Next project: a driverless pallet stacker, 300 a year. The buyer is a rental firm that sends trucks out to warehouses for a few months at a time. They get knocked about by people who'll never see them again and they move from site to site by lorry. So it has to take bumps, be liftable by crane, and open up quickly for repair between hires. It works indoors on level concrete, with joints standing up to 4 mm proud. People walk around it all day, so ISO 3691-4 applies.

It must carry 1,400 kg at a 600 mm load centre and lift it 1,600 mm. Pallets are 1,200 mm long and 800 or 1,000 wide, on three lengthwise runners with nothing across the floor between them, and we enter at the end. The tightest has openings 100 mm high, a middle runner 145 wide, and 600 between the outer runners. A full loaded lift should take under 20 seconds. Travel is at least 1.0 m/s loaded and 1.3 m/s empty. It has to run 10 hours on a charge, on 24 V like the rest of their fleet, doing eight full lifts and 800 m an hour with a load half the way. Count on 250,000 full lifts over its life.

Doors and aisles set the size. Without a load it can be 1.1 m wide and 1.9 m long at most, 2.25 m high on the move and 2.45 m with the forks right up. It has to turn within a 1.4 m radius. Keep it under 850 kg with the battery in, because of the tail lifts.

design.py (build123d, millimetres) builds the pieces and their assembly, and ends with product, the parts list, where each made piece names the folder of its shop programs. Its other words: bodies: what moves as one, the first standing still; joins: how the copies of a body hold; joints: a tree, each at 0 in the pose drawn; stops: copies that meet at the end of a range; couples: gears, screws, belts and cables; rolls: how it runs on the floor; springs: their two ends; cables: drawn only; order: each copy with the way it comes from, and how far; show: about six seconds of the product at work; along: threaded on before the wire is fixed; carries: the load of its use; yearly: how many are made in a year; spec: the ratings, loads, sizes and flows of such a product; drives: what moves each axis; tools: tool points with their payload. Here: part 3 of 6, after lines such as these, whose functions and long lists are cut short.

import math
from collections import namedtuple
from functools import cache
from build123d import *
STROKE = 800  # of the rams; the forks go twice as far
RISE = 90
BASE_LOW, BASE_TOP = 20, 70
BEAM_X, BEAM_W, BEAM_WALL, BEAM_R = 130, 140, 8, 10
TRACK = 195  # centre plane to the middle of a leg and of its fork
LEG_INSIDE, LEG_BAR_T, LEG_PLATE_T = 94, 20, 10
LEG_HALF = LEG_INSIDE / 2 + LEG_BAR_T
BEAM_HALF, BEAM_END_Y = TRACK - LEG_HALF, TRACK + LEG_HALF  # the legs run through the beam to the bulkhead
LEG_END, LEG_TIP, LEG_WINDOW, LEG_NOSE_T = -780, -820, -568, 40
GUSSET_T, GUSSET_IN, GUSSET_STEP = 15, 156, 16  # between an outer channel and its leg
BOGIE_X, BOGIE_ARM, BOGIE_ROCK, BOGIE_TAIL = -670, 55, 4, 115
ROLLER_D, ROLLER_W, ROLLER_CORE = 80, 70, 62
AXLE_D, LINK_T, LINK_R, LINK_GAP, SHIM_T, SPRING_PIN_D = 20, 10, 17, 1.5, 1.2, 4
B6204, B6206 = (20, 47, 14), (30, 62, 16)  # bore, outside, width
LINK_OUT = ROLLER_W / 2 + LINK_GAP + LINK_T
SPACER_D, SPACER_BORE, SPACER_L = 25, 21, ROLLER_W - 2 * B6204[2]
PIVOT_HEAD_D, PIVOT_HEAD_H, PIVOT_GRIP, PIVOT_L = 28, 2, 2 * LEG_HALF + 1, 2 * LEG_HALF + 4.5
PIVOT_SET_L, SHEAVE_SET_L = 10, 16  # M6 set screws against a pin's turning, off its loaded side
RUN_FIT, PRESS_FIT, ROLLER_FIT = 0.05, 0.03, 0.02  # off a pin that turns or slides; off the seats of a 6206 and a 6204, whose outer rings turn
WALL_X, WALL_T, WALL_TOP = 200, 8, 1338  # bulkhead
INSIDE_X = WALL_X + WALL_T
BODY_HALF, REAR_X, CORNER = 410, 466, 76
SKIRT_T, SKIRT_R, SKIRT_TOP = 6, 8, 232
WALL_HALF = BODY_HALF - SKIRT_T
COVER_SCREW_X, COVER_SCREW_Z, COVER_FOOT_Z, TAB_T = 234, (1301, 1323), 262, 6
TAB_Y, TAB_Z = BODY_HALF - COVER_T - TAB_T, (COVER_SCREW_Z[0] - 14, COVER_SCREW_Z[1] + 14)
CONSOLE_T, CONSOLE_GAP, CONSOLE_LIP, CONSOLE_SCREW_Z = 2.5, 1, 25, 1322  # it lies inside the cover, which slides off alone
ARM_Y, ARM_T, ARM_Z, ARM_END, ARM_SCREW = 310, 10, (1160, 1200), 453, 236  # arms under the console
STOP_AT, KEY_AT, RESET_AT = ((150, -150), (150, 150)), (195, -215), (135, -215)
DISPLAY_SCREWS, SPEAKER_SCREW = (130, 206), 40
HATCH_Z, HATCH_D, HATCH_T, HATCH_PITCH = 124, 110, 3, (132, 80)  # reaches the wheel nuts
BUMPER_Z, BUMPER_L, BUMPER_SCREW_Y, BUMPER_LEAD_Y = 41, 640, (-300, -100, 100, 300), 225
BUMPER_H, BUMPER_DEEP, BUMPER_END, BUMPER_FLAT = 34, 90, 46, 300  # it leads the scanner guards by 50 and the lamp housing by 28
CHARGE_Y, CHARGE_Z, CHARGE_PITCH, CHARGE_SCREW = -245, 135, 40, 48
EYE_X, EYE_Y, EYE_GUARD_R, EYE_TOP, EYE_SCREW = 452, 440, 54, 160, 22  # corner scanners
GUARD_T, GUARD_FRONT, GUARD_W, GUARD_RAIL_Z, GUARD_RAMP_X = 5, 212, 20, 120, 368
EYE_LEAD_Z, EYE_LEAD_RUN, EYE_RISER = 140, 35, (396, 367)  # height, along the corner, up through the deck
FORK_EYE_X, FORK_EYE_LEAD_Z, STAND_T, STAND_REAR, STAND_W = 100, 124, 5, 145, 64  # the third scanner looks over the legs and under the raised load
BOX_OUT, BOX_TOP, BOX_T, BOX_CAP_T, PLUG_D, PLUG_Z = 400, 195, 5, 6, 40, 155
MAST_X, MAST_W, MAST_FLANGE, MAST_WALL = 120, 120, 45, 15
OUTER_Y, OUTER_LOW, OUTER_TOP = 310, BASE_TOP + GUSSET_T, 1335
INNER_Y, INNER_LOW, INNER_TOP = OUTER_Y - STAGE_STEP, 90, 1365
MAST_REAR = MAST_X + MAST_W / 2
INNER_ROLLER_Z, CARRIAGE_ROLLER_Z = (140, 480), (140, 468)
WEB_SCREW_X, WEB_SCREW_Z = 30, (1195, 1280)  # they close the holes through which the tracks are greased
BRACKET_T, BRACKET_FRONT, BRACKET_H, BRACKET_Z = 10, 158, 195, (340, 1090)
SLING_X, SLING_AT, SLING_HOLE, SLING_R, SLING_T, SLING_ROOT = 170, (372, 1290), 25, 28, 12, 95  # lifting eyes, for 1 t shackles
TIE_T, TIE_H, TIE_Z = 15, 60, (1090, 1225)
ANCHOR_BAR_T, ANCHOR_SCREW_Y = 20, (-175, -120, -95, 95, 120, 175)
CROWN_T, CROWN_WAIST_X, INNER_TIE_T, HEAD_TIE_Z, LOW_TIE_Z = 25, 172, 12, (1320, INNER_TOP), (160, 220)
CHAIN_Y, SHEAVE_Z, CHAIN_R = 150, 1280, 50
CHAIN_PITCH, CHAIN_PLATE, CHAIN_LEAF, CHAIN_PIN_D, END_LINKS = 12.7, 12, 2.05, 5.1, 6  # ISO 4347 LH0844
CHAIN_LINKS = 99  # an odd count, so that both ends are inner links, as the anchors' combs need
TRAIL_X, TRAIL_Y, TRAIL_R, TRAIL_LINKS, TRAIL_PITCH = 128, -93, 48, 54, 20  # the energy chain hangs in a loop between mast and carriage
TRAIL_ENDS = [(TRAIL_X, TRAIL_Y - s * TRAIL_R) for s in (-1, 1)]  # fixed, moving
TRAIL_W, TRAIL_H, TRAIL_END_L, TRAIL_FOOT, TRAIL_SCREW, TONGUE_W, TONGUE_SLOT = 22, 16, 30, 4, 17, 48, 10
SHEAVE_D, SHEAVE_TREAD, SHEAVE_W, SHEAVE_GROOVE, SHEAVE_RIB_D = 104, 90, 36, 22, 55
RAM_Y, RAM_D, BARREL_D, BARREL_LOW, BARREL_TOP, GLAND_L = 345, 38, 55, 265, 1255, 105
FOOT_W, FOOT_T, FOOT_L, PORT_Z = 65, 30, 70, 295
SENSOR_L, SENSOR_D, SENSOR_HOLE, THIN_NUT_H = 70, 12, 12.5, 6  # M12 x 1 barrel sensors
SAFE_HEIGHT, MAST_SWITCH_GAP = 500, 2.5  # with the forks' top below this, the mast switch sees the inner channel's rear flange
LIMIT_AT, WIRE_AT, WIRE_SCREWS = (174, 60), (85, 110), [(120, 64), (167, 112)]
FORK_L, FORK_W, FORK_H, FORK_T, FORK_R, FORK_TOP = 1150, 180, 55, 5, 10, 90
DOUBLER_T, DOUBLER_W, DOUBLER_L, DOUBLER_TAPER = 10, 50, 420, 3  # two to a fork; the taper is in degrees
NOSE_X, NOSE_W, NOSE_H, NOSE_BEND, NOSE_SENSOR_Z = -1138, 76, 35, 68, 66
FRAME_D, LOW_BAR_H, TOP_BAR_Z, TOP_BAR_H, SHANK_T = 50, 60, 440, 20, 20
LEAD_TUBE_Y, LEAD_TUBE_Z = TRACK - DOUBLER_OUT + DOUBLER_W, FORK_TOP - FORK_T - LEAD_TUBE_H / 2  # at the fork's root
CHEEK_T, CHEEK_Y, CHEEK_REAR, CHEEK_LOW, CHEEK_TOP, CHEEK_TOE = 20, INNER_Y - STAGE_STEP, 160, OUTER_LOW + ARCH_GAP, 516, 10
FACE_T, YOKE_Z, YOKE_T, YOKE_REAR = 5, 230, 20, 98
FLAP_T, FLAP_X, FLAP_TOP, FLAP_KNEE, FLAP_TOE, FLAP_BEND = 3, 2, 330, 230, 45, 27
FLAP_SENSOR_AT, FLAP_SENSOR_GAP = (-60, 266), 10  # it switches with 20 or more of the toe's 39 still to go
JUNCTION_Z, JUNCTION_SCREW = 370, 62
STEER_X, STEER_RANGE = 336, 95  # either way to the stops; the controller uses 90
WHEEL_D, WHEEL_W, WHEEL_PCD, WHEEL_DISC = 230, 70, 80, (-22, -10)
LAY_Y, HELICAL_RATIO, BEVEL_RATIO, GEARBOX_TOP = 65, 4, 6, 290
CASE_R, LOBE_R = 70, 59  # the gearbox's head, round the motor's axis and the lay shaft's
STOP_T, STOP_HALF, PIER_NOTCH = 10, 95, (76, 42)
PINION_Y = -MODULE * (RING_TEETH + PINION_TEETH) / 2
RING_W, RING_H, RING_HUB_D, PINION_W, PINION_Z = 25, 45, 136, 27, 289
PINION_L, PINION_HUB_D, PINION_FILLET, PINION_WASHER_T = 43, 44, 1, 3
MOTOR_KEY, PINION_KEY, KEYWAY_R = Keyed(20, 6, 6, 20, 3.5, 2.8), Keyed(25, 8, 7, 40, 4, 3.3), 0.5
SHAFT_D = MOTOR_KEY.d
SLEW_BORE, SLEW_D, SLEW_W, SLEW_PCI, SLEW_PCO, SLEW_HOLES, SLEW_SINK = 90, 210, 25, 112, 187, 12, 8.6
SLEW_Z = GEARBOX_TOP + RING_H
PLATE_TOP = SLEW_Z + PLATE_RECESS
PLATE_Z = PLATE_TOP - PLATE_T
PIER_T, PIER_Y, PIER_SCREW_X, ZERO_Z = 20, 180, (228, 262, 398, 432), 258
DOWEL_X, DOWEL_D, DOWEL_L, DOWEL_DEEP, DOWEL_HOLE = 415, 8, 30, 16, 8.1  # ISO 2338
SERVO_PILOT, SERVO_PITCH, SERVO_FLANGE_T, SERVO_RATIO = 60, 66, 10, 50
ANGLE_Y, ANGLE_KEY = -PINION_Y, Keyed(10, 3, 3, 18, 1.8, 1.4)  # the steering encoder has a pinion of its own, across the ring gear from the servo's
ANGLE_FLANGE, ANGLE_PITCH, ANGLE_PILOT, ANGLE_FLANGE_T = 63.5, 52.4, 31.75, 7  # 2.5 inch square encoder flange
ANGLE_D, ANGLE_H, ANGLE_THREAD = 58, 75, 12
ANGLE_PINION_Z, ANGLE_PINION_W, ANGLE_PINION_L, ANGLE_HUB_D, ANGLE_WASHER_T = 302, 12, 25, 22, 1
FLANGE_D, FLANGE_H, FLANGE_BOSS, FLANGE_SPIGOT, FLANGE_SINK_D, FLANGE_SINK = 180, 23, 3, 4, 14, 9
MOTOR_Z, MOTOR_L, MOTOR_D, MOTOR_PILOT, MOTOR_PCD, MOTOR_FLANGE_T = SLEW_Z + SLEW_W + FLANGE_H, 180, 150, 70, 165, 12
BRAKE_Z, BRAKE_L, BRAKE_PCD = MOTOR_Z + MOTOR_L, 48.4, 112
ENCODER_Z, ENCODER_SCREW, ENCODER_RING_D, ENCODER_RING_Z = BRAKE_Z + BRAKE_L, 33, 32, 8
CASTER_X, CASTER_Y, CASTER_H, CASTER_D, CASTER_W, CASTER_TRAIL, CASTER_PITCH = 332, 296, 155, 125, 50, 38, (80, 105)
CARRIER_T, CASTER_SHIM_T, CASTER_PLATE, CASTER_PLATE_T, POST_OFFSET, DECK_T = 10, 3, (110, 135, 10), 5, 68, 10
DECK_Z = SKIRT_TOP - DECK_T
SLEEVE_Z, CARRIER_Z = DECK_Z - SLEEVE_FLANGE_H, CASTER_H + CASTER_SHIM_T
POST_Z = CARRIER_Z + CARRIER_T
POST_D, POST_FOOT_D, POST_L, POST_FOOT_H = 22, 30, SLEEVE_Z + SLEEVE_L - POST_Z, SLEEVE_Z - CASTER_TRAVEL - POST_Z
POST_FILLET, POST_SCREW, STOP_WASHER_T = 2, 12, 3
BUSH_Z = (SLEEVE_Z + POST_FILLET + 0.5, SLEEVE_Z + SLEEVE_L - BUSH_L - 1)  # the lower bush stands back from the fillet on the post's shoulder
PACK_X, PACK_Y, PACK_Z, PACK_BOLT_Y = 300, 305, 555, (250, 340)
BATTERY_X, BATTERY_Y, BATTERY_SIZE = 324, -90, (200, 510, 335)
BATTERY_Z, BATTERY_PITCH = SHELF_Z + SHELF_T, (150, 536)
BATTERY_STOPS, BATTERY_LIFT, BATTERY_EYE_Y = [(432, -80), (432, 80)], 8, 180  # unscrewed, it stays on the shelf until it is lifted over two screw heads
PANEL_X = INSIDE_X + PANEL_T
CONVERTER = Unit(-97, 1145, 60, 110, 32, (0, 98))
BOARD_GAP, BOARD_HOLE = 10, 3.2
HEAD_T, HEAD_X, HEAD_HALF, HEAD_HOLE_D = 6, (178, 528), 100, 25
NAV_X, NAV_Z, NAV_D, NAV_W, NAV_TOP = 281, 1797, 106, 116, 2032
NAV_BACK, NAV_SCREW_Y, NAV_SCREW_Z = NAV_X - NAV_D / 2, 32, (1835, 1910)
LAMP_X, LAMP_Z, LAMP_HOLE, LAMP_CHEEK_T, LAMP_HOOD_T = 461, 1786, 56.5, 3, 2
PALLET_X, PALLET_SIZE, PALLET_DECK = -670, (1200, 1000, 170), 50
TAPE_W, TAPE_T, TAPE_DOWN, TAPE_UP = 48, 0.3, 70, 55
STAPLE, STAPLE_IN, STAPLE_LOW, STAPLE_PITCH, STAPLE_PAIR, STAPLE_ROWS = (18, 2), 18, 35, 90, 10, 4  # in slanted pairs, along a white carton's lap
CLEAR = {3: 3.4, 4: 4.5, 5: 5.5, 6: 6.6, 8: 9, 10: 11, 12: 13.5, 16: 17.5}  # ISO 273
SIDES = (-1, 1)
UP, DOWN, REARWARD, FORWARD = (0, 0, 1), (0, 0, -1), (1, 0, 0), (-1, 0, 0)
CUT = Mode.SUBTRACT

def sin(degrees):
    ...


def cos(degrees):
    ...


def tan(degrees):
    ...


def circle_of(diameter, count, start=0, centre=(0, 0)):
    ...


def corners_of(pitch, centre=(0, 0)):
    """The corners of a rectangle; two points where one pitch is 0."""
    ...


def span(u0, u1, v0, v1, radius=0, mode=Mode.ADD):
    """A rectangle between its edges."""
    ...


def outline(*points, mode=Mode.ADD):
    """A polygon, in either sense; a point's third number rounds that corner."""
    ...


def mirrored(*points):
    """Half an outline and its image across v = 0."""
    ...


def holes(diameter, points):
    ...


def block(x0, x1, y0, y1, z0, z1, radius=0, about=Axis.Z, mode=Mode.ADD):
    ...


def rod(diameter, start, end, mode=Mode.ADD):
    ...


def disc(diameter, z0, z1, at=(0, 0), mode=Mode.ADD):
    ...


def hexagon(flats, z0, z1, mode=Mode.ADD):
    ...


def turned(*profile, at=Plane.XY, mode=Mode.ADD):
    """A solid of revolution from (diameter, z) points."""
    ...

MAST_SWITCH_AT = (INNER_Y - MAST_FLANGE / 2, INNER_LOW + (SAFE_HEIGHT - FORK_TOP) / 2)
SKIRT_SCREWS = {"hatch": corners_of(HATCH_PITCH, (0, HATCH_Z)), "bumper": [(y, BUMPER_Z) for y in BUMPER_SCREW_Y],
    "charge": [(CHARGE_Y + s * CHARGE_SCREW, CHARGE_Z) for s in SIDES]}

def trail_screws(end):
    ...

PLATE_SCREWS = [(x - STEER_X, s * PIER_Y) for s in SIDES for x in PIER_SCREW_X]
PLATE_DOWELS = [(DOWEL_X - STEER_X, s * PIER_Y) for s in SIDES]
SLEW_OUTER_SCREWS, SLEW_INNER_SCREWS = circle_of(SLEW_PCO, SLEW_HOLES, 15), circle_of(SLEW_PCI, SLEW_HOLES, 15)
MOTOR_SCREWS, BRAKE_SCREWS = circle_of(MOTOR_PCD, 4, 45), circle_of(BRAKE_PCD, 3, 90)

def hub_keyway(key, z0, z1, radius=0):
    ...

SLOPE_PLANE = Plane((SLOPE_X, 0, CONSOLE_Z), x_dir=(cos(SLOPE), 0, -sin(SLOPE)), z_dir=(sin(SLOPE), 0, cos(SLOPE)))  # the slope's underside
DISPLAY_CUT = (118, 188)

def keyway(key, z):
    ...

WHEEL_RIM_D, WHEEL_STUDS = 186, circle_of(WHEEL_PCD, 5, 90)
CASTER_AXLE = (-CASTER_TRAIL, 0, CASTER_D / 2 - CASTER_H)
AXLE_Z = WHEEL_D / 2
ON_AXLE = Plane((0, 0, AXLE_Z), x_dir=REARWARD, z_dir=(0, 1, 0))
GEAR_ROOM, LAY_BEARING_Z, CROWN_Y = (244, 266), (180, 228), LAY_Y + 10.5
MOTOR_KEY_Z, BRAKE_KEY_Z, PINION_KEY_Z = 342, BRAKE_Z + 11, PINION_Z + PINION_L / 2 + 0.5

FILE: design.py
def make_gearbox_case():
    with BuildPart() as case:
        with BuildSketch(Plane.XY.offset(GEAR_ROOM[0] - 6)):
            Circle(CASE_R)
            with Locations((0, LAY_Y)):
                Circle(LOBE_R)
            outline((-69, 12), (69, 12), (58, LAY_Y + 10), (-58, LAY_Y + 10))
        extrude(amount=GEARBOX_TOP - GEAR_ROOM[0] + 6)
        disc(SLEW_BORE - 0.04, GEARBOX_TOP, SLEW_Z + SLEW_W - FLANGE_SPIGOT - 2)
        with BuildSketch(Plane.XZ.offset(-40)):  # leg round the lay shaft
            outline((-34, AXLE_Z), (34, AXLE_Z), (50, GEAR_ROOM[0] - 6), (-50, GEAR_ROOM[0] - 6))
        extrude(amount=-54)
        turned((0, 6), (76, 6), (84, 40), (124, 40), (132, 46), (132, 96), (124, 101), (64, 101), (58, 115), (0, 115), at=ON_AXLE)
        turned((0, 6), (62, 6), (62, 32), (52, 32), (52, 48), (119, 48), (119, 92), (47, 92), (47, 109), (0, 109), at=ON_AXLE, mode=CUT)
        disc(107, *GEAR_ROOM, (0, LAY_Y), CUT)
        disc(40, GEAR_ROOM[0], GEAR_ROOM[1], mode=CUT)
        disc(52, GEAR_ROOM[1] + 24, GEAR_ROOM[1] + 39, mode=CUT)
        disc(40, GEAR_ROOM[1], SLEW_Z + SLEW_W, mode=CUT)
        disc(34, AXLE_Z + 50, GEAR_ROOM[0], (0, LAY_Y), CUT)
        for z in LAY_BEARING_Z:
            disc(42, z, z + 12, (0, LAY_Y), CUT)
        for at in SLEW_INNER_SCREWS:
            disc(8, GEARBOX_TOP - 20, GEARBOX_TOP, at, CUT)
    return case.part


def make_wheel_shaft():
    """With the hub, its five studs and the crown wheel, whose teeth aren't drawn"""
    outer, inner = WHEEL_DISC
    with BuildPart() as shaft:
        turned((0, outer), (49.9, outer), (49.9, inner), (110, inner), (110, 2), (30, 2), (30, 13.9), (29.9, 13.9), (29.9, 31.4), (38, 31.4), (38, CROWN_Y + 5),
            (84, CROWN_Y + 5), (86, CROWN_Y), (114, CROWN_Y),
               (114, 88), (33, 88), (33, 92.9), (24.9, 92.9), (24.9, 108), (0, 108))
        for at in WHEEL_STUDS:
            disc(12, outer - 15, inner, at)
    return shaft.part


def make_lay_shaft():
    """With the helical wheel and the bevel pinion, whose teeth aren't drawn"""
    low, high = LAY_BEARING_Z[0] + 12.1, LAY_BEARING_Z[1] - 0.1
    with BuildPart() as shaft:
        turned((0, AXLE_Z + 42), (15, AXLE_Z + 42), (19.9, AXLE_Z + 57), (19.9, low), (26, low), (26, high), (19.9, high), (19.9, GEAR_ROOM[0] + 2),
            (104, GEAR_ROOM[0] + 2), (104, GEAR_ROOM[1] - 2), (0, GEAR_ROOM[1] - 2))
    return shaft.part


def make_input_pinion():
    top, bearing = MOTOR_KEY_Z + 12, GEAR_ROOM[1] + 24
    with BuildPart() as pinion:
        turned((0, GEAR_ROOM[0] + 1), (24.9, GEAR_ROOM[0] + 1), (24.9, bearing - 3), (30, bearing - 3), (30, bearing - 0.1), (24.9, bearing - 0.1),
            (24.9, bearing + 15.1), (34, bearing + 15.1), (34, top), (SHAFT_D, top), (SHAFT_D, top - 26), (0, top - 26))
        hub_keyway(MOTOR_KEY, top - 26, top)
    return pinion.part


MOTOR_TERMINALS = [(x, 94, BRAKE_Z - 20) for x in (-22, 0, 22)]


def make_motor_stator():
    with BuildPart() as motor:
        disc(MOTOR_PILOT - 0.04, MOTOR_Z - 4, MOTOR_Z)
        disc(FLANGE_D, MOTOR_Z, MOTOR_Z + MOTOR_FLANGE_T)
        disc(MOTOR_D - 2, MOTOR_Z + MOTOR_FLANGE_T, BRAKE_Z)
        for z in range(MOTOR_Z + 30, BRAKE_Z - 25, 14):  # cooling grooves
            turned((MOTOR_D - 12, z), (MOTOR_D, z), (MOTOR_D, z + 6), (MOTOR_D - 12, z + 6), mode=CUT)
        block(-38, 38, 58, 108, BRAKE_Z - 75, MOTOR_TERMINALS[0][2], 6)
        disc(84, MOTOR_Z + 16, BRAKE_Z - 20, mode=CUT)
        disc(SHAFT_D + 0.1, MOTOR_Z - 4, BRAKE_Z, mode=CUT)
        for at in MOTOR_SCREWS:
            disc(CLEAR[8], MOTOR_Z, MOTOR_Z + MOTOR_FLANGE_T, at, CUT)
        for at in BRAKE_SCREWS:
            disc(6, BRAKE_Z - 16, BRAKE_Z, at, CUT)
    return motor.part


def make_motor_rotor():
    low, high = MOTOR_Z + 16.1, BRAKE_Z - 20.1
    with BuildPart() as rotor:
        turned((0, MOTOR_KEY_Z - 13), (SHAFT_D, MOTOR_KEY_Z - 13), (SHAFT_D, low), (30, low), (30, low + 18), (83, low + 18), (83, high - 18), (30, high - 18),
            (30, high), (SHAFT_D, high),
               (SHAFT_D, BRAKE_Z + 24), (12, BRAKE_Z + 24), (12, ENCODER_Z + 14), (0, ENCODER_Z + 14))
        keyway(MOTOR_KEY, MOTOR_KEY_Z)
        keyway(MOTOR_KEY, BRAKE_KEY_Z)
    return rotor.part


def make_brake_body():
    with BuildPart() as brake:
        turned((35, 9.1), (127, 9.1), (127, 16), (122, 16), (122, 16.2), (128, 16.2), (128, BRAKE_L - 1.3), (125.4, BRAKE_L), (35, BRAKE_L))
        for at in BRAKE_SCREWS:
            disc(10, 0, 10, at)
            disc(6.4, 0, BRAKE_L, at, CUT)
        for s in SIDES:
            disc(4, BRAKE_L - 10, BRAKE_L, (s * ENCODER_SCREW, 0), CUT)
    return brake.part


def make_brake_disc():
    with BuildPart() as rotor:
        turned((SHAFT_D, 0.1), (100, 0.1), (100, 9), (34, 9), (34, 22), (SHAFT_D, 22))
        hub_keyway(MOTOR_KEY, 0, 22)
    return rotor.part


def make_encoder_ring():
    with BuildPart() as ring:
        disc(ENCODER_RING_D, -5, 5)
        disc(12.02, -5, 5, mode=CUT)
        rod(4, (0, 0, 0), (0, ENCODER_RING_D, 0), CUT)
    return ring.part


def make_encoder_body():
    with BuildPart() as encoder:
        block(-ENCODER_SCREW - 6, ENCODER_SCREW + 6, -8, 8, 0, 3, 6)
        disc(52, 0, 20)
        disc(36, 0, 16, mode=CUT)
        rod(6, (0, 0, ENCODER_RING_Z), (0, ENCODER_RING_D, ENCODER_RING_Z), CUT)  # to the ring's set screw
        for s in SIDES:
            disc(CLEAR[4], 0, 3, (s * ENCODER_SCREW, 0), CUT)
    return encoder.part


SLEW_TRACK, SLEW_ROLLER = 147.5, 7


def make_slewing_outer():
    d, mid = SLEW_TRACK + 0.2, SLEW_W / 2
    with BuildPart() as ring:
        turned((d + 2, 0), (SLEW_D - 2.04, 0), (SLEW_D - 0.04, 1), (SLEW_D - 0.04, SLEW_W - 1), (SLEW_D - 2.04, SLEW_W), (d + 2, SLEW_W), (d, mid + SLEW_ROLLER),
            (d + 2 * SLEW_ROLLER, mid), (d, mid - SLEW_ROLLER))
        for at in SLEW_OUTER_SCREWS:
            disc(CLEAR[8], 0, SLEW_W, at, CUT)
            disc(14, SLEW_W - SLEW_SINK, SLEW_W, at, CUT)
    return ring.part


def make_slewing_inner():
    d, mid = SLEW_TRACK, SLEW_W / 2
    with BuildPart() as ring:
        turned((SLEW_BORE, 0), (d - 2, 0), (d, mid - SLEW_ROLLER), (d + 2 * SLEW_ROLLER, mid), (d, mid + SLEW_ROLLER), (d - 2, SLEW_W), (SLEW_BORE, SLEW_W))
        for at in SLEW_INNER_SCREWS:
            disc(CLEAR[8], 0, SLEW_W, at, CUT)
    return ring.part


SERVO_TOP = PLATE_TOP + 232


def make_servo_case():
    with BuildPart() as servo:
        disc(SERVO_PILOT - 0.04, PLATE_TOP - 5, PLATE_TOP)
        chamfer(servo.edges().sort_by(Axis.Z)[0], 0.5)
        block(-40, 40, -40, 40, PLATE_TOP, PLATE_TOP + SERVO_FLANGE_T, 6)
        disc(78, PLATE_TOP + SERVO_FLANGE_T, PLATE_TOP + 85)
        block(-30, 30, -30, 30, PLATE_TOP + 85, SERVO_TOP - 28, 9)
        disc(56, SERVO_TOP - 28, SERVO_TOP)  # absolute encoder
        turned((0, PLATE_TOP - 5), (30.1, PLATE_TOP - 5), (30.1, PLATE_TOP + 25), (60, PLATE_TOP + 25), (60, PLATE_TOP + 60), (0, PLATE_TOP + 60), mode=CUT)
        for at in corners_of((SERVO_PITCH, SERVO_PITCH)):
            disc(CLEAR[6], PLATE_TOP, PLATE_TOP + SERVO_FLANGE_T, at, CUT)
    return servo.part


def make_servo_output():
    d, end, shoulder = PINION_KEY.d - 0.01, PINION_Z + 0.5, PINION_Z + PINION_L
    with BuildPart() as shaft:
        turned((0, end + 20), (8, end + 20), (8, end), (d, end), (d, shoulder), (30, shoulder), (30, PLATE_TOP + 25.1), (58, PLATE_TOP + 25.1), (58, PLATE_TOP + 59.9), (0, PLATE_TOP + 59.9))
        keyway(PINION_KEY, PINION_KEY_Z)
    return shaft.part


ANGLE_KEY_Z, ANGLE_SHAFT_END = ANGLE_PINION_Z + ANGLE_PINION_L / 2, ANGLE_PINION_Z + 0.5


def make_steering_encoder():
    half, pilot = ANGLE_FLANGE / 2, PLATE_TOP - 7.5
    with BuildPart() as encoder:
        disc(ANGLE_PILOT - 0.04, pilot, PLATE_TOP)
        chamfer(encoder.edges().sort_by(Axis.Z)[0], 0.5)
        block(-half, half, -half, half, PLATE_TOP, PLATE_TOP + ANGLE_FLANGE_T, 4)
        disc(ANGLE_D, PLATE_TOP + ANGLE_FLANGE_T, PLATE_TOP + ANGLE_H - 12)
        disc(12, PLATE_TOP + ANGLE_H - 12, PLATE_TOP + ANGLE_H)  # keyed M12 socket
        turned((0, pilot), (14.1, pilot), (14.1, PLATE_TOP + 10), (26, PLATE_TOP + 10), (26, PLATE_TOP + 30), (0, PLATE_TOP + 30), mode=CUT)
        for at in corners_of((ANGLE_PITCH, ANGLE_PITCH)):
            disc(CLEAR[5], PLATE_TOP, PLATE_TOP + ANGLE_FLANGE_T, at, CUT)
    return encoder.part


def make_steering_encoder_shaft():
    d, end, shoulder = ANGLE_KEY.d - 0.01, ANGLE_SHAFT_END, ANGLE_PINION_Z + ANGLE_PINION_L
    with BuildPart() as shaft:
        turned((0, end + 10), (4, end + 10), (4, end), (d, end), (d, shoulder), (14, shoulder), (14, PLATE_TOP + 10.1), (25, PLATE_TOP + 10.1), (25, PLATE_TOP + 29.9), (0, PLATE_TOP + 29.9))
        keyway(ANGLE_KEY, ANGLE_KEY_Z)
    return shaft.part


# ---- Hydraulics and chains, bought

PORT_END, PORT_FLOOR, COLLAR_H = 196, 15, 42

def make_barrel():
    """A single-acting plunger cylinder, with a stud under its foot."""
    gland, floor = BARREL_TOP - GLAND_L, BARREL_TOP - GLAND_L - STROKE - COLLAR_H
    with BuildPart() as barrel:
        turned((0, BARREL_LOW - FOOT_T - 15), (12, BARREL_LOW - FOOT_T - 15), (12, BARREL_LOW), (BARREL_D - 2, BARREL_LOW), (BARREL_D, BARREL_LOW + 1), (BARREL_D, 316),
            (BARREL_D + 2, 319), (BARREL_D, 322),
               (BARREL_D, gland - 1), (BARREL_D - 2, gland), (BARREL_D, gland + 1), (BARREL_D, BARREL_TOP - 2), (BARREL_D - 4, BARREL_TOP), (RAM_D + 0.1, BARREL_TOP),
               (RAM_D + 0.1, gland), (45, gland), (45, floor), (24, floor), (24, PORT_Z - 8), (0, PORT_Z - 8))
        rod(18, (PORT_FLOOR, 0, PORT_Z), (BARREL_D, 0, PORT_Z), CUT)
        rod(8, (0, 0, PORT_Z), (BARREL_D, 0, PORT_Z), CUT)
    return barrel.part


def make_ram():
    floor = BARREL_TOP - GLAND_L - STROKE - COLLAR_H
    with BuildPart() as ram:
        turned((0, floor), (44.8, floor), (44.8, floor + COLLAR_H), (RAM_D, floor + COLLAR_H), (RAM_D, INNER_TOP - 1), (RAM_D - 2, INNER_TOP), (12, INNER_TOP),
            (12, INNER_TOP - 28), (0, INNER_TOP - 28))
        for at in circle_of(44.8, 3):  # oil passes the stop collar
            disc(6, floor, floor + COLLAR_H, at, CUT)
    return ram.part


def make_burst_valve():
    """M18 x 1.5 hose-burst valve with the hose's union nut; z runs out of the barrel's axis."""
    end = PORT_END - MAST_X
    with BuildPart() as valve:
        turned((0, PORT_FLOOR), (18, PORT_FLOOR), (18, 40), (14, 40), (14, 46), (17, 46), (17, end), (0, end))
        hexagon(19, 30, 39)
        hexagon(19, 47, 61)
        disc(8, 0, end, mode=CUT)
    return valve.part


ANCHOR_STUD, ANCHOR_HEAD, ANCHOR_PIN_Z = 70, 45, 39
CHAIN_END_Z = ANCHOR_PIN_Z + END_LINKS * CHAIN_PITCH + CHAIN_PLATE / 2


def make_chain_anchor():
    """M16 stud, and the comb that takes the chain's last link on its pin; z = 0 where the thread begins."""
    with BuildPart() as anchor:
        disc(16, -ANCHOR_STUD, 0)
        block(-8, 8, -11, 11, 0, ANCHOR_HEAD, 3, Axis.Y)
        for y in (-2 * CHAIN_LEAF, 2 * CHAIN_LEAF):
            block(-8, 8, y - CHAIN_LEAF - 0.1, y + CHAIN_LEAF + 0.1, ANCHOR_PIN_Z - 8, ANCHOR_HEAD, mode=CUT)
        rod(CHAIN_PIN_D - 0.05, (0, -13, ANCHOR_PIN_Z), (0, 13, ANCHOR_PIN_Z))
    return anchor.part


def make_lift_chain():
    """The links at one end of a chain, laced 4 x 4; the length that runs over the sheave is among the cables"""
    inner, outer = ((-3, -1), (1, 3)), ((-4, -3), (-1, 1), (3, 4))  # in leaves, from the middle
    with BuildPart() as chain:
        for k in range(END_LINKS):
            z = ANCHOR_PIN_Z + k * CHAIN_PITCH
            for near, far in outer if k % 2 else inner:
                with BuildSketch(Plane.XZ.offset(near * CHAIN_LEAF + 0.05)):
                    with Locations((0, z + CHAIN_PITCH / 2)):
                        SlotCenterToCenter(CHAIN_PITCH, CHAIN_PLATE, rotation=90)
                extrude(amount=(far - near) * CHAIN_LEAF - 0.1)
            rod(CHAIN_PIN_D, (0, -4.7 * CHAIN_LEAF, z + CHAIN_PITCH), (0, 4.7 * CHAIN_LEAF, z + CHAIN_PITCH))
        rod(CHAIN_PIN_D, (0, -4 * CHAIN_LEAF, ANCHOR_PIN_Z), (0, 4 * CHAIN_LEAF, ANCHOR_PIN_Z), CUT)
    return chain.part


def make_energy_chain():
    """One end of the energy chain, with its flange; it hangs from z = 0, and the links between the ends are among the cables"""
    w, h = TRAIL_W / 2, TRAIL_H / 2
    with BuildPart() as end:
        block(-w, w, -TONGUE_W / 2, TONGUE_W / 2, -TRAIL_FOOT, 0, 4)
        block(-w, w, -h, h, -TRAIL_END_L, 0, 2)
        block(3 - w, w - 3, 3 - h, h - 3, -TRAIL_END_L, 0, mode=CUT)
        for at in trail_screws((0, 0)):
            disc(CLEAR[4], -TRAIL_FOOT, 0, at, CUT)
    return end.part


PACK_BLOCK = (INSIDE_X, PACK_X + 65, PACK_Y - 70, PACK_Y + 65, PACK_Z - 35, PACK_Z + 35)
PACK_TOP, TANK_LOW, TANK_NECK_D, TANK_NECK_H = PACK_Z + 240, 345, 105, 20
TIE_BOLTS, TIE_BOLT_L, FILLER_AT = corners_of((0, 90), (PACK_X, PACK_Y)), 220, (PACK_X + 91, PACK_Y + 24, PACK_BLOCK[4] - TANK_NECK_H)
PACK_PORTS = [(PACK_BLOCK[1] + 14, PACK_Y + y, PACK_Z + z) for y, z in ((-45, 14), (-12, -12))]


def make_valve_block():
    """With gear pump, check, relief and lowering valves"""
    with BuildPart() as valve_block:
        block(*PACK_BLOCK, 3)
        block(PACK_X - 32, PACK_X + 32, PACK_Y - 36, PACK_Y + 36, PACK_Z - 115, PACK_Z - 35, 14)  # pump
        disc(TANK_NECK_D, PACK_BLOCK[4] - TANK_NECK_H, PACK_BLOCK[4], (PACK_X, PACK_Y))  # spigot for the tank
        disc(16, TANK_LOW + 20, PACK_Z - 115, (PACK_X, PACK_Y))  # suction pipe
        for x, y, z in PACK_PORTS:
            rod(19, (PACK_BLOCK[1], y, z), (x, y, z))
        rod(34, (PACK_BLOCK[1], PACK_Y + 36, PACK_Z + 8), (PACK_BLOCK[1] + 46, PACK_Y + 36, PACK_Z + 8))  # lowering valve's coil
        for y in PACK_BOLT_Y:
            rod(10, (INSIDE_X, y, PACK_Z), (INSIDE_X + 24, y, PACK_Z), CUT)
        for at in TIE_BOLTS:
            disc(6, PACK_BLOCK[5] - 18, PACK_BLOCK[5], at, CUT)
    return valve_block.part


def make_pump_motor():
    """With its start contactor"""
    with BuildPart() as motor:
        turned((0, PACK_Z + 35), (124, PACK_Z + 35), (124, PACK_Z + 50), (114, PACK_Z + 52), (114, PACK_TOP - 40), (120, PACK_TOP - 38), (120, PACK_TOP - 6),
            (108, PACK_TOP), (0, PACK_TOP), at=Plane((PACK_X, PACK_Y, 0)))
        block(PACK_X + 50, PACK_X + 105, PACK_Y - 40, PACK_Y + 20, PACK_Z + 110, PACK_Z + 180, 8)
        for at in TIE_BOLTS:
            disc(CLEAR[6], PACK_BLOCK[5], PACK_TOP, at, CUT)
    return motor.part


def make_tank():
    x0, x1, y0, y1, top = PACK_X - 78, PACK_X + 115, PACK_Y - 72, PACK_Y + 62, FILLER_AT[2]
    with BuildPart() as tank:
        block(x0, x1, y0, y1, TANK_LOW, top, 25)
        disc(TANK_NECK_D + 6, top, top + TANK_NECK_H, (PACK_X, PACK_Y))
        block(x0 + 3, x1 - 3, y0 + 3, y1 - 3, TANK_LOW + 3, top - 3, 22, mode=CUT)
        disc(36, top - 12, top, FILLER_AT[:2])
        disc(TANK_NECK_D, top - 3, top + TANK_NECK_H, (PACK_X, PACK_Y), CUT)
        disc(24, top - 12, top, FILLER_AT[:2], CUT)
    return tank.part


def make_tank_clamp():
    with BuildPart() as clamp:
        disc(TANK_NECK_D + 8, 0, 12)
        rod(12, (-14, TANK_NECK_D / 2 + 8, 6), (14, TANK_NECK_D / 2 + 8, 6))
        disc(TANK_NECK_D + 6, 0, 12, mode=CUT)
    return clamp.part


def make_filler_cap():
    with BuildPart() as cap:
        turned((0, -10), (24, -10), (24, 0), (36, 0), (36, 12), (32, 14), (0, 14))
    return cap.part


# ---- Electrics and sensors, bought

BATTERY_TOP, BATTERY_REAR = BATTERY_Z + BATTERY_SIZE[2], BATTERY_X + BATTERY_SIZE[0] / 2
Socket = namedtuple("Socket", "y w t")  # on the battery's back, mouth down; the two plugs differ in size and key
POWER_SOCKET, CHARGE_SOCKET, SOCKET_Z, SOCKET_WALL = Socket(-275, 68, 30), Socket(-150, 52, 22), 850, 4
AUX_AT, CAN_AT, REMOTE_AT, AUX_H = (300, CONVERTER.y), (292, -65), (300, -135), 8  # control supply, CAN and key on its top


def socket_x(socket):
    return BATTERY_REAR + SOCKET_WALL + socket.t / 2


def make_battery():
    """With two eyes for the prongs of a hoist, and two grips"""
    (x, y, z), foot = (BATTERY_SIZE[0] / 2, BATTERY_SIZE[1] / 2, BATTERY_SIZE[2]), BATTERY_PITCH[1] / 2 + 11
    mouth, grip_z = SOCKET_Z - BATTERY_Z, z - 50
    with BuildPart() as battery:
        block(-x, x, -y, y, 0, z, 6)
        block(12 - x, x - 12, -foot, foot, 0, 4, 8)
        for at in corners_of(BATTERY_PITCH):
            disc(CLEAR[6], 0, 4, at, CUT)
        for u, v in (AUX_AT, CAN_AT, REMOTE_AT):
            disc(16, z, z + AUX_H, (u - BATTERY_X, v - BATTERY_Y))
        for socket in (POWER_SOCKET, CHARGE_SOCKET):
            near, far = (socket.y - BATTERY_Y + s * socket.w / 2 for s in SIDES)
            block(x, x + socket.t + 2 * SOCKET_WALL, near - SOCKET_WALL, far + SOCKET_WALL, mouth, mouth + 70, 3)
            block(x + SOCKET_WALL, x + SOCKET_WALL + socket.t, near, far, mouth, mouth + 25, mode=CUT)
        for s in SIDES:
            block(-4, 4, s * BATTERY_EYE_Y - 20, s * BATTERY_EYE_Y + 20, z - 20, z + 38, 18, Axis.X)
            rod(22, (-4, s * BATTERY_EYE_Y, z + 18), (4, s * BATTERY_EYE_Y, z + 18), CUT)
            block(x - 12, x + 36, s * 130 - 60, s * 130 + 60, grip_z, grip_z + 10, 10)
            block(x, x + 28, s * 130 - 52, s * 130 + 52, grip_z, grip_z + 10, 3, mode=CUT)
    return battery.part


def make_battery_plug(socket):
    w, t = socket.w / 2, socket.t / 2
    with BuildPart() as plug:
        block(-t - 0.02, t + 0.02, -w, w, 0, 25)
        block(-t - 2, t + 2, -w - 2, w + 2, -50, 0, 3)
    return plug.part


UNIT_FOOT = 5


def make_unit(unit, studs=(), fins=0, sockets=()):
    """A housed unit on a foot with screw holes; x across the panel, y up, z out of it"""
    sideways = unit.pitch[0] >= unit.pitch[1]
    w, h = (unit.pitch[0] - 14, unit.h) if sideways else (unit.w, unit.pitch[1] - 14)
    with BuildPart() as housing:
        with BuildSketch():
            RectangleRounded(unit.w, unit.h, 4)
            holes(CLEAR[5], corners_of(unit.pitch))
        extrude(amount=UNIT_FOOT)
        block(-w / 2, w / 2, -h / 2, h / 2, UNIT_FOOT, unit.depth, 4)
        for k in range(fins):
            x = (k - (fins - 1) / 2) * 10
            block(x - 2.5, x + 2.5, -h / 2, h / 2, unit.depth - 6, unit.depth, mode=CUT)
        for at in studs:
            disc(16, unit.depth, unit.depth + 8, at)
        for at in sockets:
            disc(12, unit.depth, unit.depth + 8, at)
    return housing.part


CONTROLLER_STUDS = {"B+": (-45, -20), "B-": (0, -20), "U": (-20, 50), "V": (10, 50), "W": (40, 50)}
CONTACTOR_STUDS, FUSE_STUDS = [(-16, 0), (16, 0)], [(0, -26), (0, 26)]
BRANCH_STUDS = {"in": (-32, 0), "pump": (0, 0), "steering": (32, 0)}
SAFETY_SOCKETS = {name: (20 * k - 40, 35) for k, name in enumerate(("far stop", "near stop", "reset", "key", "near scanner"))}
SAFETY_SOCKETS |= {name: (20 * k - 40, -35) for k, name in enumerate(("mast switch", "steering encoder"))}


def make_standoff():
    with BuildPart() as standoff:
        hexagon(5.5, 0, BOARD_GAP)
        disc(3, -6, 0)
        disc(3, BOARD_GAP - 7, BOARD_GAP, mode=CUT)
    return standoff.part


def make_barrel_sensor():
    """Its face is at z = 0."""
    with BuildPart() as sensor:
        turned((0, 0), (10.5, 0), (10.5, 2), (12, 2), (12, SENSOR_L - 8), (9, SENSOR_L - 6), (9, SENSOR_L), (0, SENSOR_L))
    return sensor.part


def make_wire_encoder():
    x, y = WIRE_AT
    (near_x, near_y), (far_x, far_y) = WIRE_SCREWS
    with BuildPart() as encoder:
        block(near_x - 25, far_x + 9, near_y - 9, far_y + 9, 0, 4, 5)
        block(x - 10, x + 70, y - 32, y + 10, 4, 80, 10, Axis.Y)
        rod(50, (near_x, y + 10, 42), (near_x, y + 36, 42))
        disc(10, 70, 90, WIRE_AT)
        for at in WIRE_SCREWS:
            disc(CLEAR[6], 0, 4, at, CUT)
    return encoder.part


def make_junction_box():
    with BuildPart() as box:
        block(-JUNCTION_SCREW - 8, JUNCTION_SCREW + 8, -12, 12, 0, 4, 5)
        block(-52, 52, -32, 32, 0, 42, 6)
        for s in SIDES:
            disc(CLEAR[5], 0, 4, (s * JUNCTION_SCREW, 0), CUT)
        rod(18, (0, 32, MAST_X - CHAIN_R - FRAME_D), (0, 50, MAST_X - CHAIN_R - FRAME_D))  # gland
    return box.part


EYE_BODY_H, EYE_H = 48, 86


def make_corner_scanner():
    """Hangs from z = 0."""
    with BuildPart() as scanner:
        block(-30, 30, -30, 30, -EYE_BODY_H, 0, 9)
        for s in SIDES:
            disc(5, -10, 0, (s * EYE_SCREW, 0), CUT)
    return scanner.part


def make_corner_hood():
    with BuildPart() as hood:
        turned((0, -EYE_BODY_H), (57, -EYE_BODY_H), (49, 4 - EYE_H), (43, -EYE_H), (0, -EYE_H))
    return hood.part


NAV_BODY = (NAV_Z + 24, 1937)
NAV_PLATE = (-40, 18, NAV_BODY[0] + 8, NAV_BODY[0] + 35)


def make_nav_body():
    with BuildPart() as body:
        with BuildSketch(Plane.XY.offset(NAV_BODY[0])):
            outline(*mirrored((-NAV_D / 2, NAV_W / 2, 5), (NAV_D / 2 - 4, NAV_W / 2, 22)))
        extrude(amount=NAV_BODY[1] - NAV_BODY[0])
        for s in SIDES:  # the sides step in under a swept shoulder
            with BuildSketch(Plane.XZ.offset(s * NAV_W / 2)):
                outline((6 - NAV_D / 2, NAV_BODY[0]), (NAV_D / 2 - 14, NAV_BODY[0]), (NAV_D / 2 - 14, NAV_BODY[1] - 30, 25), (6 - NAV_D / 2, NAV_BODY[1] - 26))
            extrude(amount=-s * 2, mode=CUT)
            for z in NAV_SCREW_Z:
                rod(6, (-NAV_D / 2, s * NAV_SCREW_Y, z), (12 - NAV_D / 2, s * NAV_SCREW_Y, z), CUT)
        with BuildSketch(Plane.XZ.offset(NAV_W / 2 - 2)):  # seat of the type plate
            span(*NAV_PLATE, 2)
        extrude(amount=-0.5, mode=CUT)
    return body.part


def make_nav_base():
    with BuildPart() as base:
        block(-NAV_D / 2, NAV_D / 2 - 4, 2 - NAV_W / 2, NAV_W / 2 - 2, NAV_Z, NAV_BODY[0], 8)
        for x, s in ((x, s) for x in (-40, 10) for s in SIDES):
            rod(9, (x, s * (NAV_W / 2 - 2), NAV_Z + 12), (x, s * (NAV_W / 2 + 1), NAV_Z + 12))
    return base.part


def make_nav_head():
    z = NAV_BODY[1]
    with BuildPart() as head:
        turned((0, z), (NAV_D - 6, z), (NAV_D - 6, z + 18), (NAV_D, z + 20), (NAV_D, z + 42), (NAV_D - 8, z + 47), (62, z + 47), (60, NAV_TOP - 4), (52, NAV_TOP), (0, NAV_TOP))
    return head.part


def make_side_lamp():
    with BuildPart() as lamp:
        turned((0, -55), (46, -55), (56, -45), (56, 0), (78, 0), (78, 4), (72, 8), (62, 8), (60, 3), (50, 3), (50, 0), (0, 0))
        for at in circle_of(68, 4, 45):  # the bezel's screws
            disc(5, 6, 9.5, at)
    return lamp.part


def make_lamp_lens():
    with BuildPart() as lens:
        with BuildSketch(Plane.XZ):
            with BuildLine():
                Polyline((0, 11), (0, 0), (25, 0), (25, 3))
                RadiusArc((25, 3), (0, 11), -43.1)
            make_face()
        revolve(axis=Axis.Z)
    return lens.part


def make_beacon_base():
    """Hangs from z = 0 by its hollow stud."""
    with BuildPart() as base:
        turned((0, -20), (54, -20), (54, 0), (12, 0), (12, HEAD_T + 10), (0, HEAD_T + 10))
    return base.part


def make_beacon_dome():
    with BuildPart() as dome:
        disc(54, -56, -20)
        fillet(dome.edges().sort_by(Axis.Z)[0], 12)
    return dome.part


BUTTON_DEEP = 47


def make_operator(height):
    """Collar, threaded barrel and contacts of a 22 mm panel switch"""
    with BuildPart() as body:
        turned((0, -BUTTON_DEEP), (21, -BUTTON_DEEP), (21, -14), (22, -14), (22, 0), (29.5, 0), (29.5, height - 1), (27.5, height), (0, height))
    return body.part


def make_mushroom():
    with BuildPart() as head:
        disc(40, 20, 39)
        fillet(head.edges().sort_by(Axis.Z)[-1], 9)
        disc(18, 11, 20)
    return head.part


def make_key_switch():
    with BuildPart() as switch:
        add(make_operator(14))
        block(-11, 11, -1.2, 1.2, 12, 38, 5, Axis.Y)
    return switch.part


def make_reset_button():
    with BuildPart() as button:
        add(make_operator(9))
        disc(22, 9, 12)
    return button.part


def make_display():
    w, h = DISPLAY_CUT[0] / 2 - 1, DISPLAY_CUT[1] / 2 - 1
    with BuildPart() as display:
        with BuildSketch():
            RectangleRounded(DISPLAY_SCREWS[0] + 14, DISPLAY_SCREWS[1] + 14, 6)
            holes(CLEAR[4], corners_of(DISPLAY_SCREWS))
        extrude(amount=5)
        block(-w, w, -h, h, -32, 0, 3)
        block(-46, 46, -79, 79, 3, 5, mode=CUT)
    return display.part


def make_display_glass():
    with BuildPart() as glass:
        block(-46, 46, -79, 79, 3, 4.6)
    return glass.part


def make_speaker():
    """Hangs from z = 0"""
    with BuildPart() as speaker:
        block(-8, 8, -SPEAKER_SCREW - 7, SPEAKER_SCREW + 7, -7, 0, 6)
        turned((0, -8), (56, 0), (66, 0), (66, -10), (40, -22), (40, -34), (0, -34))
        turned((0, -8), (56, 0), (0, 0), mode=CUT)
        for s in SIDES:
            disc(4, -7, 0, (0, s * SPEAKER_SCREW), CUT)
    return speaker.part


def make_antenna():
    with BuildPart() as antenna:
        disc(46, 0, 14)
        fillet(antenna.edges().sort_by(Axis.Z)[-1], 8)
        disc(12, -14, 0)
    return antenna.part


SLEEVE_OUT = SKIRT_T + 2


def make_bumper():
    """Safety edge on its rail, swept back to its ends; x across the truck, z rearward"""
    h, end, flat = BUMPER_H / 2, BUMPER_L / 2, BUMPER_FLAT / 2
    with BuildPart() as bumper:
        with BuildSketch(Plane.XZ):
            outline((-end, 0), (end, 0), (end, BUMPER_END, 20), (flat, BUMPER_DEEP, 200), (-flat, BUMPER_DEEP, 200), (-end, BUMPER_END, 20))
        extrude(amount=h, both=True)
        fillet([edge for edge in bumper.edges() if edge.center().Z > 1 and abs(edge.center().Y) > h - 1], 12)
        for y in BUMPER_SCREW_Y:
            disc(CLEAR[6], 0, 6, (y, 0), CUT)
            disc(13, 6, BUMPER_DEEP, (y, 0), CUT)
        disc(9, -SLEEVE_OUT, 0, (BUMPER_LEAD_Y, 0))  # moulded sleeve of its lead
        disc(5.2, -SLEEVE_OUT, 0, (BUMPER_LEAD_Y, 0), CUT)
    return bumper.part


def make_charge_block():
    with BuildPart() as holder:
        with BuildSketch():
            RectangleRounded(2 * CHARGE_SCREW + 20, 70, 6)
            holes(CLEAR[6], corners_of((2 * CHARGE_SCREW, 0)))
        extrude(amount=10)
        for at in corners_of((CHARGE_PITCH, 0)):  # collars keep the leads off the skirt
            disc(15, -SLEEVE_OUT, 0, at)
            disc(10, -SLEEVE_OUT, 10, at, CUT)
    return holder.part


def make_charge_contact():
    with BuildPart() as contact:
        block(-14, 14, -28, 28, 10, 15, 3)
        disc(10, 0, 10)
    return contact.part


# ---- The load


def make_pallet():
    """Three runners; z = 0 is the deck's underside, where the forks bear."""
    (x, y, h), deck = (PALLET_SIZE[0] / 2, PALLET_SIZE[1] / 2, PALLET_SIZE[2]), PALLET_DECK
    low = deck - h
    with BuildPart() as pallet:
        block(-x, x, -y, y, low, deck, 20)
        for s in SIDES:
            block(-x, x, s * 220 - 145, s * 220 + 145, low - 30, 0, 20, Axis.X, CUT)
            block(s * 288 - 140, s * 288 + 140, -y, y, low + 45, deck - 32, 22, Axis.Y, CUT)
        with BuildSketch(Plane.XY.offset(deck)):
            with GridLocations(70, 110, 15, 8):
                Rectangle(42, 76)
        extrude(amount=-26, mode=CUT)
        for s in SIDES:
            with BuildSketch(Plane.XZ.offset(s * y)):
                with Locations(*[(middle + 22 * k, low + 22) for middle, n in ((-520, 2), (0, 4), (520, 2)) for k in range(-n, n + 1)]):
                    Rectangle(15, 32)
                for middle, w in ((-520, 46), (0, 72), (520, 46)):
                    span(middle - w / 2, middle + w / 2, low + 58, deck - 26)
                with Locations(*[(u, deck - 18) for u in (-535, -102, 102, 535)]):
                    Rectangle(13, 22)
                with Locations(*[(k * u, deck - 80) for k in SIDES for u in (105, 485, 555)]):
                    Circle(10)
            extrude(amount=-s * 6, mode=CUT)
            for k in SIDES:  # the windows flare to their mouths
                for inward, half, sill, head in ((0, 166, 14, 22), (30, 139, 46, 33)):
                    with BuildSketch(Plane.XZ.offset(s * (y - inward))):
                        span(k * 288 - half, k * 288 + half, low + sill, deck - head, 22)
                loft(mode=CUT)
    return pallet.part


def make_carton(size, stapled=False):
    """A closed box, taped over the seams between its flaps."""
    x, y, z = size[0] / 2, size[1] / 2, size[2]
    with BuildPart() as carton:
        block(-x, x, -y, y, 0, z, 4)
        for low, high in ((0, TAPE_UP), (z - TAPE_DOWN, z + TAPE_T)):
            block(-TAPE_W / 2, TAPE_W / 2, -y - TAPE_T, y + TAPE_T, low, high)
        if stapled:
            with BuildSketch(Plane.XZ.offset(y)):
                with Locations(*[(x - STAPLE_IN, STAPLE_LOW + STAPLE_PITCH * k) for k in range(STAPLE_ROWS)]):
                    with GridLocations(0, STAPLE_PAIR, 1, 2):
                        Rectangle(*STAPLE, rotation=-45)
            extrude(amount=0.6)
    return carton.part


# ---- Where the copies stand

RAISED, LIFTED = Pos(0, 0, RISE), Pos(0, 0, 2 * RISE)  # inner mast; carriage
DRIVE = Pos(STEER_X, 0, 0)
HALF_TURN = Rot(0, 0, 180)


def axis_at(at, way, x_dir=None):
    """A piece's z along way."""
    return Plane(at, x_dir=x_dir or (REARWARD if abs(way[0]) < 0.9 else (0, 1, 0)), z_dir=way).location


def upright(y, t=0):
    """A plate drawn in x and z, with its middle at y."""
    return Pos(0, y + t / 2, 0) * Rot(90, 0, 0)


def crosswise(x):
    """A plate drawn in y and z, from x rearward."""
    return Plane.YZ.offset(x).location


def far_or_near(side, x=0):
    """As drawn on the far side; turned about the upright through x on the near side."""
    return Pos(x, 0, 0) * (Location() if side > 0 else HALF_TURN)


def flipped(side, z, t):
    """A level plate drawn on the far side; turned over on the near side."""
    return Pos(0, 0, z) if side > 0 else Pos(0, 0, z + t) * Rot(180, 0, 0)


def on_wall(points, x, way=REARWARD):
    return [axis_at((x, y, z), way) for y, z in points]


def on_level(points, z, way=UP):
    return [axis_at((x, y, z), way) for x, y in points]


def on_slope(at, z=CONSOLE_T):
    return SLOPE_PLANE.location * Pos(*at, z)


def on_panel(unit, z=0):
    return crosswise(PANEL_X + z) * Pos(unit.y, unit.z)


def along_tube(side, x, inward=0):
    """A point on the back of a lead tube, or so far inside it."""
    return x, side * (LEAD_TUBE_Y + x * tan(DOUBLER_TAPER) + inward), LEAD_TUBE_Z


def sensor_nuts(sensor, front, thickness):
    """The two nuts that clamp a barrel sensor in a wall that begins so far behind its face."""
    return [sensor * Pos(0, 0, front) * Rot(180, 0, 0), sensor * Pos(0, 0, front + thickness)]


BEHIND = axis_at((REAR_X, 0, 0), FORWARD, (0, -1, 0))  # skirt and cover, from their outer face
BOGIES = [axis_at((BOGIE_X, s * TRACK, ROLLER_D / 2), (0, -s, 0)) for s in SIDES]  # z points inboard
ROLLERS = [bogie * Pos(k * BOGIE_ARM, 0, 0) for bogie in BOGIES for k in SIDES]
ROLLER_BEARINGS = [roller * Pos(0, 0, k * (ROLLER_W - B6204[2]) / 2 - B6204[2] / 2) for roller in ROLLERS for k in SIDES]
PIVOTS = [bogie * Pos(0, 0, -LEG_HALF) for bogie in BOGIES]
CASTERS = [Pos(CASTER_X, s * CASTER_Y, CASTER_H) for s in SIDES]
POSTS = [(CASTER_X + k * POST_OFFSET, s * CASTER_Y) for s in SIDES for k in SIDES]
STUBS = [RAISED * axis_at((MAST_X, s * INNER_Y, z), (0, s, 0)) for s in SIDES for z in INNER_ROLLER_Z] + [LIFTED * axis_at((MAST_X, s * CHEEK_Y, z),
    (0, s, 0)) for s in SIDES for z in CARRIAGE_ROLLER_Z]
SHEAVES = [RAISED * axis_at((MAST_X, s * CHAIN_Y, SHEAVE_Z), (0, s, 0)) for s in SIDES]
SHEAVE_BEARINGS = [sheave * Pos(0, 0, k * (SHEAVE_W - B6206[2]) / 2 - B6206[2] / 2) for sheave in SHEAVES for k in SIDES]
RAMS = [Pos(MAST_X, s * RAM_Y, 0) for s in SIDES]
ANCHOR_BAR_Z = TIE_Z[0] - ANCHOR_BAR_T
ANCHOR_SEATS = [Pos(MAST_X + CHAIN_R, s * CHAIN_Y, ANCHOR_BAR_Z) for s in SIDES] + [LIFTED * Pos(MAST_X - CHAIN_R, s * CHAIN_Y, YOKE_Z) for s in SIDES]
CHAIN_RUN = 2 * SHEAVE_Z - ANCHOR_BAR_Z - YOKE_Z + math.pi * (SHEAVE_TREAD + CHAIN_PLATE) / 2  # from seat to seat
ANCHORS = [seat * Pos(0, 0, (CHAIN_RUN - CHAIN_LINKS * CHAIN_PITCH) / 2 - ANCHOR_PIN_Z) for seat in ANCHOR_SEATS]  # a pair has 29 left to take up wear
OVER = Rot(180, 0, 0)
TRAILS = [Pos(*TRAIL_ENDS[0], ANCHOR_BAR_Z), LIFTED * Pos(*TRAIL_ENDS[1], YOKE_Z)]
TRAIL_L = TRAIL_LINKS * TRAIL_PITCH  # between the mouths of its ends; with the forks down 45 still hangs straight under the carriage's end
TRAIL_LOOP_Z = (ANCHOR_BAR_Z + YOKE_Z - 2 * TRAIL_END_L + math.pi * TRAIL_R - TRAIL_L) / 2
AXLE = DRIVE * ON_AXLE.location
SERVO, ANGLE = DRIVE * Pos(0, PINION_Y, 0), DRIVE * Pos(0, ANGLE_Y, 0)
EYES = [Pos(EYE_X, s * EYE_Y, EYE_TOP) * Rot(0, 0, -s * 45) for s in SIDES]
FORK_EYE = Pos(FORK_EYE_X, 0, EYE_TOP) * Rot(0, 0, 90)
EYE_LEAD = (REAR_X - CORNER + EYE_LEAD_RUN * cos(45), BODY_HALF - EYE_LEAD_RUN * sin(45))
ZERO_SENSOR = axis_at((STEER_X, 128, ZERO_Z), (0, 1, 0))
LIMIT_SENSOR = Pos(*LIMIT_AT, LOW_TIE_Z[1] + STROKE + 3)
MAST_SWITCH = axis_at((MAST_REAR + MAST_SWITCH_GAP, *MAST_SWITCH_AT), REARWARD)
FLAP_SENSOR = LIFTED * axis_at((FLAP_X + FLAP_T + FLAP_SENSOR_GAP, *FLAP_SENSOR_AT), REARWARD)
TIP_SENSORS = [LIFTED * axis_at((NOSE_X - 9, s * TRACK, NOSE_SENSOR_Z), REARWARD) for s in SIDES]
LAMPS = [axis_at((LAMP_X, s * HEAD_HALF, LAMP_Z), (0, s, 0)) for s in SIDES]
BUTTONS = [on_slope(at) for at in (*STOP_AT, KEY_AT, RESET_AT)]
CHARGER = crosswise(REAR_X) * Pos(CHARGE_Y, CHARGE_Z)
NAV = Pos(NAV_X, 0, 0)
LOAD = LIFTED * Pos(PALLET_X, 0, FORK_TOP)

AT = {
    # chassis
    "Base beam": [Pos(BEAM_X, 0, (BASE_LOW + BASE_TOP) / 2)],
    "Beam end": [Pos(BEAM_X, s * (BEAM_END_Y + WALL_HALF) / 2, (BASE_LOW + BASE_TOP) / 2) for s in SIDES],
    "Beam cap": [upright(s * (WALL_HALF + SKIRT_T / 2), SKIRT_T) for s in SIDES],
    "Leg bar": [upright(s * TRACK + k * (LEG_HALF - LEG_BAR_T / 2), LEG_BAR_T) for s in SIDES for k in SIDES],
    "Leg plate": [Pos(0, s * TRACK, z) for s in SIDES for z in (BASE_LOW, BASE_TOP - LEG_PLATE_T)],
    "Leg nose": [Pos(0, s * TRACK, BASE_TOP - LEG_NOSE_T) for s in SIDES],
    "Leg root": [Pos(0, s * TRACK, BASE_LOW) for s in SIDES],
    "Mast gusset": [flipped(s, BASE_TOP, GUSSET_T) for s in SIDES],
    "Outer channel": [far_or_near(-s, MAST_X) * Pos(0, -OUTER_Y, OUTER_LOW) for s in SIDES],
    "Web screw": [far_or_near(-s, MAST_X) * axis_at((-WEB_SCREW_X, -OUTER_Y, z), (0, -1, 0)) for s in SIDES for z in WEB_SCREW_Z],
    "Side box": [axis_at((MAST_X, s * BOX_OUT, 0), (0, -s, 0), (s, 0, 0)) for s in SIDES],
    "Box cap": [far_or_near(s, MAST_X) * Pos(0, 0, BOX_TOP - BOX_CAP_T) for s in SIDES],
    "Cylinder foot": [far_or_near(s, MAST_X) * Pos(0, OUTER_Y, BARREL_LOW - FOOT_T / 2) for s in SIDES],
    "Mast bracket": [Pos(0, 0, z) * upright(s * (OUTER_Y + BRACKET_T / 2), BRACKET_T) for s in SIDES for z in BRACKET_Z],
    "Lifting eye": [far_or_near(s, SLING_X) * crosswise(-SLING_T / 2) for s in SIDES],
    "Anchor tie": [Pos(WALL_X - TIE_T / 2, 0, TIE_Z[0] + TIE_H / 2)],
    "Mast tie": [Pos(WALL_X - TIE_T / 2, 0, TIE_Z[1] + TIE_H / 2)],
    "Bulkhead": [crosswise(WALL_X)],
    "Pier": [upright(s * PIER_Y, PIER_T) for s in SIDES],
    "Steering stop": [DRIVE * Pos(0, 0, PLATE_Z - PIER_NOTCH[1] - STOP_T)],
    "Scanner stand": [Pos(0, 0, EYE_TOP)],
    "Caster deck": [flipped(s, DECK_Z, DECK_T) for s in SIDES],
    "Caster sleeve": on_level(POSTS, SLEEVE_Z),
    "Skirt": [BEHIND],
    "Lower guard": [flipped(s, BASE_TOP - GUARD_T, GUARD_T) for s in SIDES],
    "Near upper guard": [Pos(0, 0, GUARD_RAIL_Z)],
    "Far upper guard": [Pos(0, 0, GUARD_RAIL_Z)],
    "Cover tab": [upright(s * (TAB_Y + TAB_T / 2), TAB_T) for s in SIDES],
    "Console arm": [upright(s * ARM_Y, ARM_T) for s in SIDES],
    "Hole plug": [axis_at((MAST_X, s * BOX_OUT, PLUG_Z), (0, s, 0)) for s in SIDES],
    "Hatch": [crosswise(REAR_X) * Pos(0, HATCH_Z)],
    "Hatch screw": on_wall(SKIRT_SCREWS["hatch"], REAR_X + HATCH_T),
    # bogies
    "Bogie link": [Pos(BOGIE_X, 0, ROLLER_D / 2) * upright(s * TRACK - s * k * (LINK_OUT - LINK_T / 2), LINK_T) for s in SIDES for k in SIDES],
    "Roller axle": ROLLERS,
    "Roller core": ROLLERS,
    "Roller tyre": ROLLERS,
    "Roller spacer": [roller * Pos(0, 0, -SPACER_L / 2) for roller in ROLLERS],
    "Roller bearing inner": ROLLER_BEARINGS,
    "Roller bearing outer": ROLLER_BEARINGS,
    "Roller shim": [roller * Pos(0, 0, k * (ROLLER_W + SHIM_T) / 2 - SHIM_T / 2) for roller in ROLLERS for k in SIDES],
    "Spring pin": [Pos((roller * Pos(0, 0, k * (LINK_OUT - LINK_T / 2))).position + (0, 0, 16)) for roller in ROLLERS for k in SIDES],
    "Bogie pivot": PIVOTS,
    "Pivot circlip": [pivot * Pos(0, 0, PIVOT_GRIP + 0.05) for pivot in PIVOTS],
    "Pivot set screw": on_level([(BOGIE_X, s * TRACK + k * (LEG_HALF - LEG_BAR_T / 2)) for s in SIDES for k in SIDES], (ROLLER_D - AXLE_D + RUN_FIT) / 2 - PIVOT_SET_L, DOWN),
    "Grease nipple": [pivot * Pos(0, 0, -PIVOT_HEAD_H) * OVER for pivot in PIVOTS],

    "Flush nipple": [pivot * Pos(0, 0, PIVOT_L) for pivot in PIVOTS],
    # casters
    "Caster bush": [Pos(*at, z) for at in POSTS for z in BUSH_Z],
    "Caster carrier": [caster * Pos(0, 0, CASTER_SHIM_T) for caster in CASTERS],
    "Caster shim": CASTERS,
    "Caster post": on_level(POSTS, POST_Z),
    "Caster spring": on_level(POSTS, POST_Z),
    "Post screw": on_level(POSTS, CARRIER_Z, DOWN),
    "Stop washer": on_level(POSTS, POST_Z + POST_L),
    "Stop screw": on_level(POSTS, POST_Z + POST_L + STOP_WASHER_T),
    "Caster plate": CASTERS,
    "Caster fork": CASTERS,
    "Caster wheel": [caster * axis_at(CASTER_AXLE, (0, 1, 0)) for caster in CASTERS],
    "Caster screw": [caster * axis_at((*at, -CASTER_PLATE_T), DOWN) for caster in CASTERS for at in corners_of(CASTER_PITCH)],
    # drive unit
    "Drive plate": [DRIVE * Pos(0, 0, PLATE_Z)],
    "Plate dowel": [DRIVE * at for at in on_level(PLATE_DOWELS, PLATE_Z - DOWEL_DEEP)],
    "Plate screw": [DRIVE * at for at in on_level(PLATE_SCREWS, PLATE_TOP)],
    "Slewing outer ring": [DRIVE * Pos(0, 0, SLEW_Z)],
    "Slewing inner ring": [DRIVE * Pos(0, 0, SLEW_Z)],
    "Slewing screw": [DRIVE * at for at in on_level(SLEW_OUTER_SCREWS, SLEW_Z + SLEW_W - SLEW_SINK)],
    "Ring gear": [DRIVE * Pos(0, 0, GEARBOX_TOP)],
    "Motor flange": [DRIVE * Pos(0, 0, SLEW_Z + SLEW_W)],
    "Turret screw": [DRIVE * at for at in on_level(SLEW_INNER_SCREWS, MOTOR_Z - FLANGE_SINK)],
    "Gearbox case": [DRIVE],
    "Gearbox hub seal": [AXLE * Pos(0, 0, 6)],
